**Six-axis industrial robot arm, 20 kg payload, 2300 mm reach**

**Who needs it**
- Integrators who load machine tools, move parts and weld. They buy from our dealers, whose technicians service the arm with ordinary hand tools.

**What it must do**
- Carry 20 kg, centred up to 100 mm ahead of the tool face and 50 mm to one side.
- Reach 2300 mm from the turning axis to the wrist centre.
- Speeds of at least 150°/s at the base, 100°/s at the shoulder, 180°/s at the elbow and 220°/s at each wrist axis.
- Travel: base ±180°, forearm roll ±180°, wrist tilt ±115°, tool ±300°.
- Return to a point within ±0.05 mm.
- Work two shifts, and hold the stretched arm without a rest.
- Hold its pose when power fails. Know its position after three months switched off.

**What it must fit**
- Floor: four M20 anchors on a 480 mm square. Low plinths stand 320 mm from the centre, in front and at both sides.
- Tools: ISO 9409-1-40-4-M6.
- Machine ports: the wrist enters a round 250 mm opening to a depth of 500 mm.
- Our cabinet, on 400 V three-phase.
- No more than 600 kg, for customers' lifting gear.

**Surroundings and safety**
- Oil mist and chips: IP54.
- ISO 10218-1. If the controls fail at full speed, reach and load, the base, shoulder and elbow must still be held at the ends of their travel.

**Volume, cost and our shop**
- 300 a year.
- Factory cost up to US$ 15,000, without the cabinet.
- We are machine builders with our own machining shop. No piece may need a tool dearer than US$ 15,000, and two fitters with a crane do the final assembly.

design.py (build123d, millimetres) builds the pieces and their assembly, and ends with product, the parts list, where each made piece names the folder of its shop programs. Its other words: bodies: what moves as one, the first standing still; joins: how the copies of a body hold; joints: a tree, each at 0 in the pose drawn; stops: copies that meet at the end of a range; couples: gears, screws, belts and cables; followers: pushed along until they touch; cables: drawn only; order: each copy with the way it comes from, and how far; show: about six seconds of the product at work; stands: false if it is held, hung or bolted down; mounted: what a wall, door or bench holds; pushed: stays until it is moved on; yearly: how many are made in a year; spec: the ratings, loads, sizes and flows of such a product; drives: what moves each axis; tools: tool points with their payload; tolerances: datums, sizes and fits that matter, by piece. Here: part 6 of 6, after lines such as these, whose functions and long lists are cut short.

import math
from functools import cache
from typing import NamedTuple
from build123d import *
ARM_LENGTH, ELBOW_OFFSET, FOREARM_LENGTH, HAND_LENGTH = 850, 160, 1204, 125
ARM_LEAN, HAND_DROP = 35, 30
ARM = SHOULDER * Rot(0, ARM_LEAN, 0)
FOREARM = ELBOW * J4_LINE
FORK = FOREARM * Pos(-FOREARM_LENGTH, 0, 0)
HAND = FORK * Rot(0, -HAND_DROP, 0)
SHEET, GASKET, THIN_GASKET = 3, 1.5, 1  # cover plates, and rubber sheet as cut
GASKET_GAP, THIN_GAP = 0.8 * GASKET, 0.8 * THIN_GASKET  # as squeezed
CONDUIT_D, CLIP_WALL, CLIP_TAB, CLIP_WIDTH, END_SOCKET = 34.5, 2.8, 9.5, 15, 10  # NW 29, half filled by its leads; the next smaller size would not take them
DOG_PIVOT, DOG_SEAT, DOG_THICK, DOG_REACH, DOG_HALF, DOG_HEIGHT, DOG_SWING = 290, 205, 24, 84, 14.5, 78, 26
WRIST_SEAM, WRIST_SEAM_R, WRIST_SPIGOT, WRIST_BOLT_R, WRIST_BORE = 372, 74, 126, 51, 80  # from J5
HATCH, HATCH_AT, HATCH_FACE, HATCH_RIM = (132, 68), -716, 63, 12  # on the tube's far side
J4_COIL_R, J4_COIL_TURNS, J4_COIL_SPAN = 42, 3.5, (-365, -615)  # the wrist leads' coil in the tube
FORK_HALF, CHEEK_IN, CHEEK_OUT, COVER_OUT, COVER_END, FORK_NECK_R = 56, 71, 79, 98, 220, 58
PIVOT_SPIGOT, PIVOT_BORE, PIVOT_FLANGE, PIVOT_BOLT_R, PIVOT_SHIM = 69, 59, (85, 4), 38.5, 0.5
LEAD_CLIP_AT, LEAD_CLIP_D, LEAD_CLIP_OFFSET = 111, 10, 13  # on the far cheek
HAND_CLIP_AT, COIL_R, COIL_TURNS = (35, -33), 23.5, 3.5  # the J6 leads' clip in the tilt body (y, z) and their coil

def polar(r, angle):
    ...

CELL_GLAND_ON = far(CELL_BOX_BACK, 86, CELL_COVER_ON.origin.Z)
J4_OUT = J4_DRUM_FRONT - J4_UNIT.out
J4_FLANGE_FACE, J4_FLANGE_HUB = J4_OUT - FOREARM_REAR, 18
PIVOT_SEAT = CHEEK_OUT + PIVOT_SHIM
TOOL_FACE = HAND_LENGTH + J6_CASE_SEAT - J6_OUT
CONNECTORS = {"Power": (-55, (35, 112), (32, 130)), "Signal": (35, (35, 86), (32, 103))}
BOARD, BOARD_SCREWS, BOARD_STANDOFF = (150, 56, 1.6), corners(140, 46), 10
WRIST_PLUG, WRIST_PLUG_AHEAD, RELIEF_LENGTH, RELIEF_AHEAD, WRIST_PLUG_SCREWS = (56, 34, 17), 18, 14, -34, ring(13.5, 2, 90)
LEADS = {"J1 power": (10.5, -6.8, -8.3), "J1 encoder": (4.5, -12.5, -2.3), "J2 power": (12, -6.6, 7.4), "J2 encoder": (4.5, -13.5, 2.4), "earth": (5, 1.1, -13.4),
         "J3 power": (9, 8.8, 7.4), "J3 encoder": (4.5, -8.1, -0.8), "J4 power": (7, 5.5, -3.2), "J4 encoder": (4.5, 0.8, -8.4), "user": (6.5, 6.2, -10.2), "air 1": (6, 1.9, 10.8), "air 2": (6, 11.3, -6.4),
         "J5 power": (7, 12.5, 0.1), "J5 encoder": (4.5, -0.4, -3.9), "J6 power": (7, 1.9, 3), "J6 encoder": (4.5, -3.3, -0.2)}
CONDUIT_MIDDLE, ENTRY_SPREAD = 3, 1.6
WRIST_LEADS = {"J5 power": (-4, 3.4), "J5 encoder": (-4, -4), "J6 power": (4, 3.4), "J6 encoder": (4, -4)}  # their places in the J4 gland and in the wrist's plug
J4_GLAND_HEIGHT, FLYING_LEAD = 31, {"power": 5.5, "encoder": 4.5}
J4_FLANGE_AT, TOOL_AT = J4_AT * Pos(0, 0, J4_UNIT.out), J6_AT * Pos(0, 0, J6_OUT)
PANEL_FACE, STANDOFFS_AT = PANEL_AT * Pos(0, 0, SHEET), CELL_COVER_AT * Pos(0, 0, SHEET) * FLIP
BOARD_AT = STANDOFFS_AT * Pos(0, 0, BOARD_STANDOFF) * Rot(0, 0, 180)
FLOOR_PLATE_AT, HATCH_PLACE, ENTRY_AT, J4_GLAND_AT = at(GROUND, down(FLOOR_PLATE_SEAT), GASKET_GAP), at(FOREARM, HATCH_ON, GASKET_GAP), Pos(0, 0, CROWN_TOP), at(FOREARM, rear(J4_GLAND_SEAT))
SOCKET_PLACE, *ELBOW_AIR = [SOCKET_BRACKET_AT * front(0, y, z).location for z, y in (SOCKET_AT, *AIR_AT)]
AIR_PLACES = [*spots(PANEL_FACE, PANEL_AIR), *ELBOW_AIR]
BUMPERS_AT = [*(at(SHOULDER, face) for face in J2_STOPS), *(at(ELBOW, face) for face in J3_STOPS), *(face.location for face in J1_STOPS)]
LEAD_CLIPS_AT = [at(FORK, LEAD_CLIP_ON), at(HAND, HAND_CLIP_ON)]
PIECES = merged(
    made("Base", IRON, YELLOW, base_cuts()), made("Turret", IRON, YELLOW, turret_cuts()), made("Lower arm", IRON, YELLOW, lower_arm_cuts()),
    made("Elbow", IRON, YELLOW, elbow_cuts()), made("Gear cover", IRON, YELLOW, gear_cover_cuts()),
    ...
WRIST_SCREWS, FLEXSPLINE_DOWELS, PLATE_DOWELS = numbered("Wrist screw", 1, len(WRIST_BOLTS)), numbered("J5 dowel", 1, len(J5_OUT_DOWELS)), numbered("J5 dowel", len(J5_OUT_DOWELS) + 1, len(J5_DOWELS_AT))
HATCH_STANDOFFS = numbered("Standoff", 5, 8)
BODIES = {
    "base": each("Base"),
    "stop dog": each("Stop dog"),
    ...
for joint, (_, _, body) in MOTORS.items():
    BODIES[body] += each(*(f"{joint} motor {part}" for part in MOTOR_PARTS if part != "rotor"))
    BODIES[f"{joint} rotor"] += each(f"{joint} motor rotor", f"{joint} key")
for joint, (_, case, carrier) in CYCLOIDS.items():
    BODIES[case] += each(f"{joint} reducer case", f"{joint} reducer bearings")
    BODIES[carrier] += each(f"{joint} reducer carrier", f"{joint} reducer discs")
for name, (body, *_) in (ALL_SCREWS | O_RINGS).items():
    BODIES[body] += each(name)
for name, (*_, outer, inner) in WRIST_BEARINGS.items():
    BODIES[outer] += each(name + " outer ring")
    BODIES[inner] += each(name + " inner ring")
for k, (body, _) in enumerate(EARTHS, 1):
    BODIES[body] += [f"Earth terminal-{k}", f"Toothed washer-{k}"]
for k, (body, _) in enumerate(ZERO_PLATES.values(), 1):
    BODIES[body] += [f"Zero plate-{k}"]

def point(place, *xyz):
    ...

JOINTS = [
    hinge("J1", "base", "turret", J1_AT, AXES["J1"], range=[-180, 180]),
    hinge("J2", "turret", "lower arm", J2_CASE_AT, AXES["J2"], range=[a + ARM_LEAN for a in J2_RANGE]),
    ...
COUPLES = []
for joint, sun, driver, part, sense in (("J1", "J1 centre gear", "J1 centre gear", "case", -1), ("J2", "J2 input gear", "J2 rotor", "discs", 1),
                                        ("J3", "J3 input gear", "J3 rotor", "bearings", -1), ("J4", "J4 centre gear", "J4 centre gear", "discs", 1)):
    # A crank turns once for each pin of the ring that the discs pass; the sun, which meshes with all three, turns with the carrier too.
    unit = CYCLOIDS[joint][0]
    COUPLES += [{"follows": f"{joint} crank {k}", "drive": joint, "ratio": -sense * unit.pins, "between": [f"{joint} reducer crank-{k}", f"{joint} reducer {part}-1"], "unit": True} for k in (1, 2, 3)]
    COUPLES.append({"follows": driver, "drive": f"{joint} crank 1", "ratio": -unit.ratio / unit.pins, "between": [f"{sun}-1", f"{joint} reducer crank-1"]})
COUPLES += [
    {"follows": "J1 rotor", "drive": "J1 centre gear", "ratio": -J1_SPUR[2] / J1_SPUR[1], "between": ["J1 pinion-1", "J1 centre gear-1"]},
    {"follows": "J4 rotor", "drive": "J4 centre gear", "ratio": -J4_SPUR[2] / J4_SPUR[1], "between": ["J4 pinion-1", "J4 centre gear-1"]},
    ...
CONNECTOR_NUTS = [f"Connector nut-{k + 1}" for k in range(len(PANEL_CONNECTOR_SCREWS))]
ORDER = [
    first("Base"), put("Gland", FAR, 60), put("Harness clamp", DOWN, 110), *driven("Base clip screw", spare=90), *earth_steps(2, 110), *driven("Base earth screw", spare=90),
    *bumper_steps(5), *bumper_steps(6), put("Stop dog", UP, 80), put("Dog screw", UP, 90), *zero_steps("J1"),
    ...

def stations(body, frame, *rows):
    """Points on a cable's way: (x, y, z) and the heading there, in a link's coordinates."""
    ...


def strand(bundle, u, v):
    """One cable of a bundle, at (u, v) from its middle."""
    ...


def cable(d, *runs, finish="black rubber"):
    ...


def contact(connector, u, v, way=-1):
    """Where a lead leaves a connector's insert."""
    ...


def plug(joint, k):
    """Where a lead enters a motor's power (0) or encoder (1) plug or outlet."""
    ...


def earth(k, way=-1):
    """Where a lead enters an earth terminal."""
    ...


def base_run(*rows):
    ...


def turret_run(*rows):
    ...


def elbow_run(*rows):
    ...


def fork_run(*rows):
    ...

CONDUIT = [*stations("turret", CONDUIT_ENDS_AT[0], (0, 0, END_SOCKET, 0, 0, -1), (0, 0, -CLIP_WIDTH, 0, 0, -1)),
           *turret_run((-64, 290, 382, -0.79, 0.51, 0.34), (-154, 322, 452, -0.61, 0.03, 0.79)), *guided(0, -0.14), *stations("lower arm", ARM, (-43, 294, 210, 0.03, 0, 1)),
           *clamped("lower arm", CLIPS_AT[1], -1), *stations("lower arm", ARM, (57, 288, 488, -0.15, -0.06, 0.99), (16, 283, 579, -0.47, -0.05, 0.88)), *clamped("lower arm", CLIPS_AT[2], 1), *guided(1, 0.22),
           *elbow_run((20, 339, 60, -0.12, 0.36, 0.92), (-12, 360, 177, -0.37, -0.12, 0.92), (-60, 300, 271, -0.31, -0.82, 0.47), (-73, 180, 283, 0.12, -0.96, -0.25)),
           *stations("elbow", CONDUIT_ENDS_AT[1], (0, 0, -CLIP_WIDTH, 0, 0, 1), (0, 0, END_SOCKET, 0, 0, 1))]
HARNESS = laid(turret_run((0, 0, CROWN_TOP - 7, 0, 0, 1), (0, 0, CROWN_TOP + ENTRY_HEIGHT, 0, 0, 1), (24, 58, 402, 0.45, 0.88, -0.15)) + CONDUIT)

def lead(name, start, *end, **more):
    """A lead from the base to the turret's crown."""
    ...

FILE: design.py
def arm_lead(name, start, *end, **more):
    """A lead that goes on through the conduit, and leaves it at its end on the elbow."""
    _, u, v = LEADS[name]
    return lead(name, start, strand(HARNESS[2:], u - CONDUIT_MIDDLE, v), *end, **more)


def behind_hatch(name, *places):
    """A lead's way through the strain relief and the wrist plug; the places are counted forward from the hatch's middle."""
    u, v = WRIST_LEADS[name]
    return stations("forearm", FOREARM, *((HATCH_AT - ahead, HATCH_FACE + GASKET_GAP + SHEET - BOARD_STANDOFF - WRIST_PLUG[2] / 2 + u, v, -1, 0, 0) for ahead in places))


def j4_coil(u, v):
    """The four leads, in one braided sleeve, lie in an open coil in the forearm. It winds and unwinds by a sixth as J4 turns, and stays inside the tube's bore. The sleeve isn't drawn"""
    (start, end), quarters, rows = J4_COIL_SPAN, round(4 * J4_COIL_TURNS), []
    for k in range(quarters + 1):
        turn, r = 90 * (k - quarters) - 60, J4_COIL_R * (1 if k else 0.5)
        (y, z), (dy, dz) = polar(r + u, turn), polar(math.pi / 2 * r, turn + (90 if k else 45))
        rows.append((start + (end - start) * k / quarters + v, y, z, (end - start) / quarters, dy, dz))
    return stations("forearm", FOREARM, (J4_OUT - J4_FLANGE_HUB - 4, u, v, -1, 0, 0), *rows)


def wrist_lead(name, start):
    """Gripped in the J4 gland and in the strain relief, ahead of which the plug takes no load. The 1.2 m or more between them take J4's 200 degrees, 170 a metre at most, and have the slack to lift the hatch off."""
    u, v = WRIST_LEADS[name]
    return arm_lead(name, start, elbow_run((-22, 10 + u, ELBOW_OFFSET + 3 + v, -0.9, -0.3, -0.2)), stations("elbow", J4_GLAND_AT, (u, v, J4_GLAND_HEIGHT, 0, 0, -1), (u, v, -8, 0, 0, -1)), j4_coil(u, v),
                    behind_hatch(name, RELIEF_AHEAD - RELIEF_LENGTH / 2, WRIST_PLUG_AHEAD - WRIST_PLUG[0] / 2))


def flying_lead(name, *end):
    u, v = WRIST_LEADS[name]
    return cable(FLYING_LEAD[name.split()[1]], behind_hatch(name, WRIST_PLUG_AHEAD + WRIST_PLUG[0] / 2), fork_run((WRIST_SEAM, u, v, -1, -0.3, 0), (290, u - 8, v, -1, 0.2, 0)), *end)


def j6_coil(side, rise):
    """From the clip on the far cheek, through the hollow pivot in an open coil, to the clip in the tilt body. The coil's 0.52 m wind and unwind by a tenth as J5 tilts: they bend, and don't twist."""
    height, quarters = LEAD_CLIP_D / 2 + 1.3, round(4 * COIL_TURNS)
    top, foot = PIVOT_SEAT + PIVOT_FLANGE[1] + 5.2, HAND_CLIP_AT[0] + height
    out = fork_run(*((LEAD_CLIP_AT + x, CHEEK_OUT + height, side, -1, 0, 0) for x in (5, -5)))
    for k in range(quarters):
        turn, r = 90 + k * (90 + HAND_DROP / quarters), min(COIL_R, quarters - k - HAND_CLIP_AT[1] - LEAD_CLIP_OFFSET)
        (x, z), (dx, dz) = polar(r, turn), polar(math.pi / 2 * r, turn + 90)
        out += stations("forearm" if k < quarters / 2 else "hand", FORK, (x, top + (foot - top) * k / quarters + rise, z, dx, (foot - top) / quarters * bool(k), dz))
    return out + stations("hand", LEAD_CLIPS_AT[1], (LEAD_CLIP_OFFSET, 0, height + rise, 0, 1, 0))


# Supplies, all from the controller's cabinet through the two heavy connectors. The cabinet has a breaker and a current limit for each drive and a fuse for each 24 V and 5 V output;
# its two-channel stop circuit takes the torque off all six drives and drops the brakes' 24 V. Every lead is a screened, PUR-sheathed torsion cable:
#   400 V drives, one to a motor, on the power connector: J1 9 A (27 peak, 4 x 2.5 mm2), J2 16 A (40 peak, 4 x 4 mm2), J3 6 A (18 peak, 4 x 1.5 mm2), J4 2.5 A (7.5 peak), J5 and J6 1.5 A (4.5 peak; all three 4 x 0.75 mm2)
#   24 V, 5 A for the six brakes: one output to a brake, on a screened pair in that motor's power lead
#   5 V, 1.5 A and serial data for the six absolute encoders, on the signal connector: one lead to each, from that axis's drive
#   the J5 and J6 motors' own flying leads end in the wrist plug, behind the forearm's hatch
#   3.6 V, 0.2 mA from the battery board, through its 100 mA fuse and a loop that lets the cover be laid aside, to the signal connector, and on in the encoder leads: it keeps the turn counts while the cabinet is off
#   24 V, 2 A and the user's signals to the socket on the elbow; two air hoses of 6 bar
#   protective earth, 6 mm2, from the power connector to the plate, the base and the turret, and from the turret to the lower arm, each on a bare face with a toothed washer and a screw of its own;
#   and by the fourth core and the screen of each power lead to its motor and the link that carries it
CABLES = [
    lead("J1 power", contact("Power", 8, 32), turret_run((68, -25, 429, 0.8, -0.2, 0.6), (141, -86, 505, 0.4, -0.7, 0.6), (159, -132, 539, 0.1, -0.8, 0.5)), plug("J1", 0)),
    lead("J1 encoder", contact("Signal", 8, 14), turret_run((53, -30, 438, 0.7, -0.1, 0.7), (130, -68, 529, 0.5, -0.6, 0.7)), plug("J1", 1)),
    lead("J2 power", contact("Power", -8, 32), turret_run((-31, -54, 427, -0.45, -0.85, 0.35), (-84, -146, 426, -0.75, -0.65, -0.1)), plug("J2", 0)),
    lead("J2 encoder", contact("Signal", 8, 26), turret_run((-20, -60, 410, -0.4, -0.9, 0.25), (-90, -180, 446, -0.55, -0.8, 0.25)), plug("J2", 1)),
    cable(CONDUIT_D, CONDUIT, finish="black plastic"),  # without its corrugations
    arm_lead("J3 power", contact("Power", -8, 0), elbow_run((-20, 4, 140, -0.6, -0.6, -0.6), (-85, -52, 39, -0.1, -0.4, -0.9), (-92, -80, -34, -0.1, -0.5, -0.8), (-96, -135, -56, -0.1, -0.9, 0.3)), plug("J3", 0)),
    arm_lead("J3 encoder", contact("Signal", -8, 26), elbow_run((-12, 4, 156, -0.3, -0.6, -0.7), (-69, -77, 31, -0.1, -0.6, -0.8), (-78, -151, -76, -0.1, -0.9, -0.4)), plug("J3", 1)),
    arm_lead("J4 power", contact("Power", 8, 16), elbow_run((-22, 4, 170, -0.8, -0.6, -0.1)), plug("J4", 0)),
    arm_lead("J4 encoder", contact("Signal", -8, 14), plug("J4", 1)),
    arm_lead("user", contact("Signal", 8, 2), elbow_run((-8, -26, 213, -0.5, -0.8, 0.3), (-87, -117, 205, -0.4, -0.9, -0.1)), stations("elbow", SOCKET_PLACE, (0, 0, -14, 0, 0, 1))),
    *(arm_lead(f"air {k + 1}", stations("base", AIR_PLACES[k], (0, 0, -16, 0, 0, -1)), elbow_run(*rows), stations("elbow", ELBOW_AIR[k], (0, 0, -16, 0, 0, 1)), finish="black plastic")
      for k, rows in enumerate((((-24, -6, 185, -0.6, -0.7, 0.3), (-123, -95, 208, -0.5, -0.8, -0.1)), ((-22, -16, 195, -0.5, -0.8, 0.3), (-124, -124, 207, -0.6, -0.8, -0.1))))),
    wrist_lead("J5 power", contact("Power", -8, -16)),
    wrist_lead("J5 encoder", contact("Signal", -8, 2)),
    wrist_lead("J6 power", contact("Power", -8, 16)),
    wrist_lead("J6 encoder", contact("Signal", -8, -10)),
    flying_lead("J5 power", fork_run((223, -11, 10, -1, 0, 0)), plug("J5", 0)),
    flying_lead("J5 encoder", fork_run((222, 3, 0, -1, 0.2, 0.1)), plug("J5", 1)),
    flying_lead("J6 power", fork_run((222, 34, 12, -1, 1.1, 0), (160, 81, 6, -1, 0.25, 0)), j6_coil(2.3, -2.3), plug("J6", 0)),
    flying_lead("J6 encoder", fork_run((222, 34, -10, -1, 1.1, 0), (160, 81, -6, -1, 0.25, 0)), j6_coil(-2.8, 2.8), stations("hand", HAND, (26, 42.5, -8.5, 1, -0.5, 0.45)), plug("J6", 1)),
    cable(3, stations("base", BOARD_AT, (-66, 0, 6, -1, 0, 0)),
          stations("base", CELL_GLAND_ON.location, (166, 0, 25, 1, 0, 0), (179, 13, 24, 0, 1, 0), (166, 26, 23, -1, 0, 0), (40, 26, 23, -1, 0, 0), (13, 26, 27, -1, 0, 0.2), (0, 13, 30, 0, -1, 0), (0, 0, 17, 0, 0, -1), (0, 0, -10, 0, 0, -1)),
          base_run((130, 140, 62, 0.7, -0.7, -0.2), (225, 80, 46, 1, -0.4, 0)), contact("Signal", 0, -28, 1)),
    cable(5, contact("Power", 0, -44), stations("base", PANEL_FACE, (CONNECTORS["Power"][0] + 24, -50, -40, 1, -0.1, 0), (30, -56, -32, 1, 0.1, 0.4)), earth(0), finish="green plastic"),
    cable(5, contact("Power", -8, -30), earth(1), finish="green plastic"),
    lead("earth", contact("Power", 8, -16), turret_run((85, -8, 382, 0.8, -0.2, -0.6)), earth(2), finish="green plastic"),
    cable(5, earth(3, 1), turret_run((-20, 310, 345, -0.9, 0.3, 0.1), (-150, 288, 405, -0.8, -0.3, 0.55)),
          stations("lower arm", ARM, (0, 255, -46, -1, -0.2, 0), (-44, 238, -6, 0, -0.2, 1), (6, 222, 40, 1, -0.2, 0.4)), earth(4), finish="green plastic"),
]

product = {
    "name": "Six-axis industrial robot arm, 20 kg, 2300 mm",
    "yearly": 300,
    "pieces": PIECES,
    "bodies": BODIES,
    "joins": [["Nose O-ring-1", "Tilt body-1", "press"], ["Wrist dowel-1", "Wrist fork-1", "press"],  # the O-ring grips by its squeeze
              *([f"Standoff-{k}", "Battery cover-1", "press"] for k in (1, 2, 3, 4)), *([name, "Hatch-1", "press"] for name in HATCH_STANDOFFS), *([f"Arm clip nut-{k}", "Arm lid-1", "press"] for k in (1, 2)),
              *([name, "Connector plate-1", "press"] for name in CONNECTOR_NUTS), *([f"Bumper-{k + 1}", f"Bumper plate-{k + 1}", "overmould"] for k in range(len(BUMPERS_AT))),
              *([f"{joint} seal-1", f"{housing}-1", "press"] for joint, housing in (("J1", "Turret"), ("J2", "Turret"), ("J3", "Elbow"), ("J4", "Gear cover"))),
              *([f"{joint} gear bearing inner ring-{k}", f"{joint} centre gear-1", "press"] for joint in ("J1", "J4") for k in (1, 2)),
              *([name, "Tilt body-1", "press"] for name in FLEXSPLINE_DOWELS), *([name, "Wrist fork-1", "press"] for name in PLATE_DOWELS),
              ["Input bearing inner ring-1", "Reducer pulley-1", "press"], ["Tip bearing inner ring-1", "Reducer pulley-1", "press"],
              ["Circlip-1", "Reducer pulley-1", "snap"], ["Retaining ring-1", "J5 input plate-1", "snap"]],
    # the cheek's dowel holes are drilled and reamed through the screwed-on input plate; the pair is marked and stays together
    "tolerances": {"together": [["Wrist fork", "J5 input plate"]]},
    "joints": JOINTS,
    "couples": COUPLES,
    "followers": [{"joint": "stop dog", "between": ["Stop dog-1", "Turret-1"], "pushed": True}],
    "stops": [{"joint": "stop dog", "at": -side * DOG_SWING, "between": ["Stop dog-1", bumper]} for side, bumper in ((-1, "Bumper-5"), (1, "Bumper-6"))],
    # rated and peak: the motor's torque through the gearing at 80% (70% in a strain wave unit), or the reducer's own rating if that is less
    "drives": [{"joint": joint, "by": [f"{joint} motor stator-1", f"{joint} motor rotor-1"], "rated": rated, "peak": peak, "speed": speed, "brake": True}
               for joint, rated, peak, speed in (("J1", 890, 2680, 172), ("J2", 3130, 7800, 119), ("J3", 763, 1960, 206), ("J4", 157, 470, 255), ("J5", 63, 137, 330), ("J6", 39, 98, 407))],
    "tools": [{"on": "Tool flange-1", "at": point(TOOL_AT, 0, 0, TOOL_FACE), "payload_kg": 20}],
    "cables": CABLES,
    "order": ORDER,
    "stands": False,
    "mounted": ["Base-1"],
    "show": [{"move": {"J1": -50, "J2": 75, "J3": 15, "J5": 5}, "seconds": 1.3}, {"move": {"J2": 45, "J3": -5, "J5": 55, "J6": 90}, "seconds": 0.8},
             {"move": {"J1": 135, "J2": 55, "J3": -15, "J4": 90, "J5": 20, "J6": -120}, "seconds": 1.7}, {"move": {"J2": 70, "J3": -30, "J4": 170, "J5": -70, "J6": 250}, "seconds": 1.1},
             {"move": {"J1": 0, "J2": 0, "J3": 0, "J4": 0, "J5": 0, "J6": 0}, "seconds": 1.6}],
    "spec": {"grams": 542000, "ip": 54, "volts": 400, "mates": [["Tool flange-1", "PCD 40"], ["Base-1", "holes 480"]]},
}
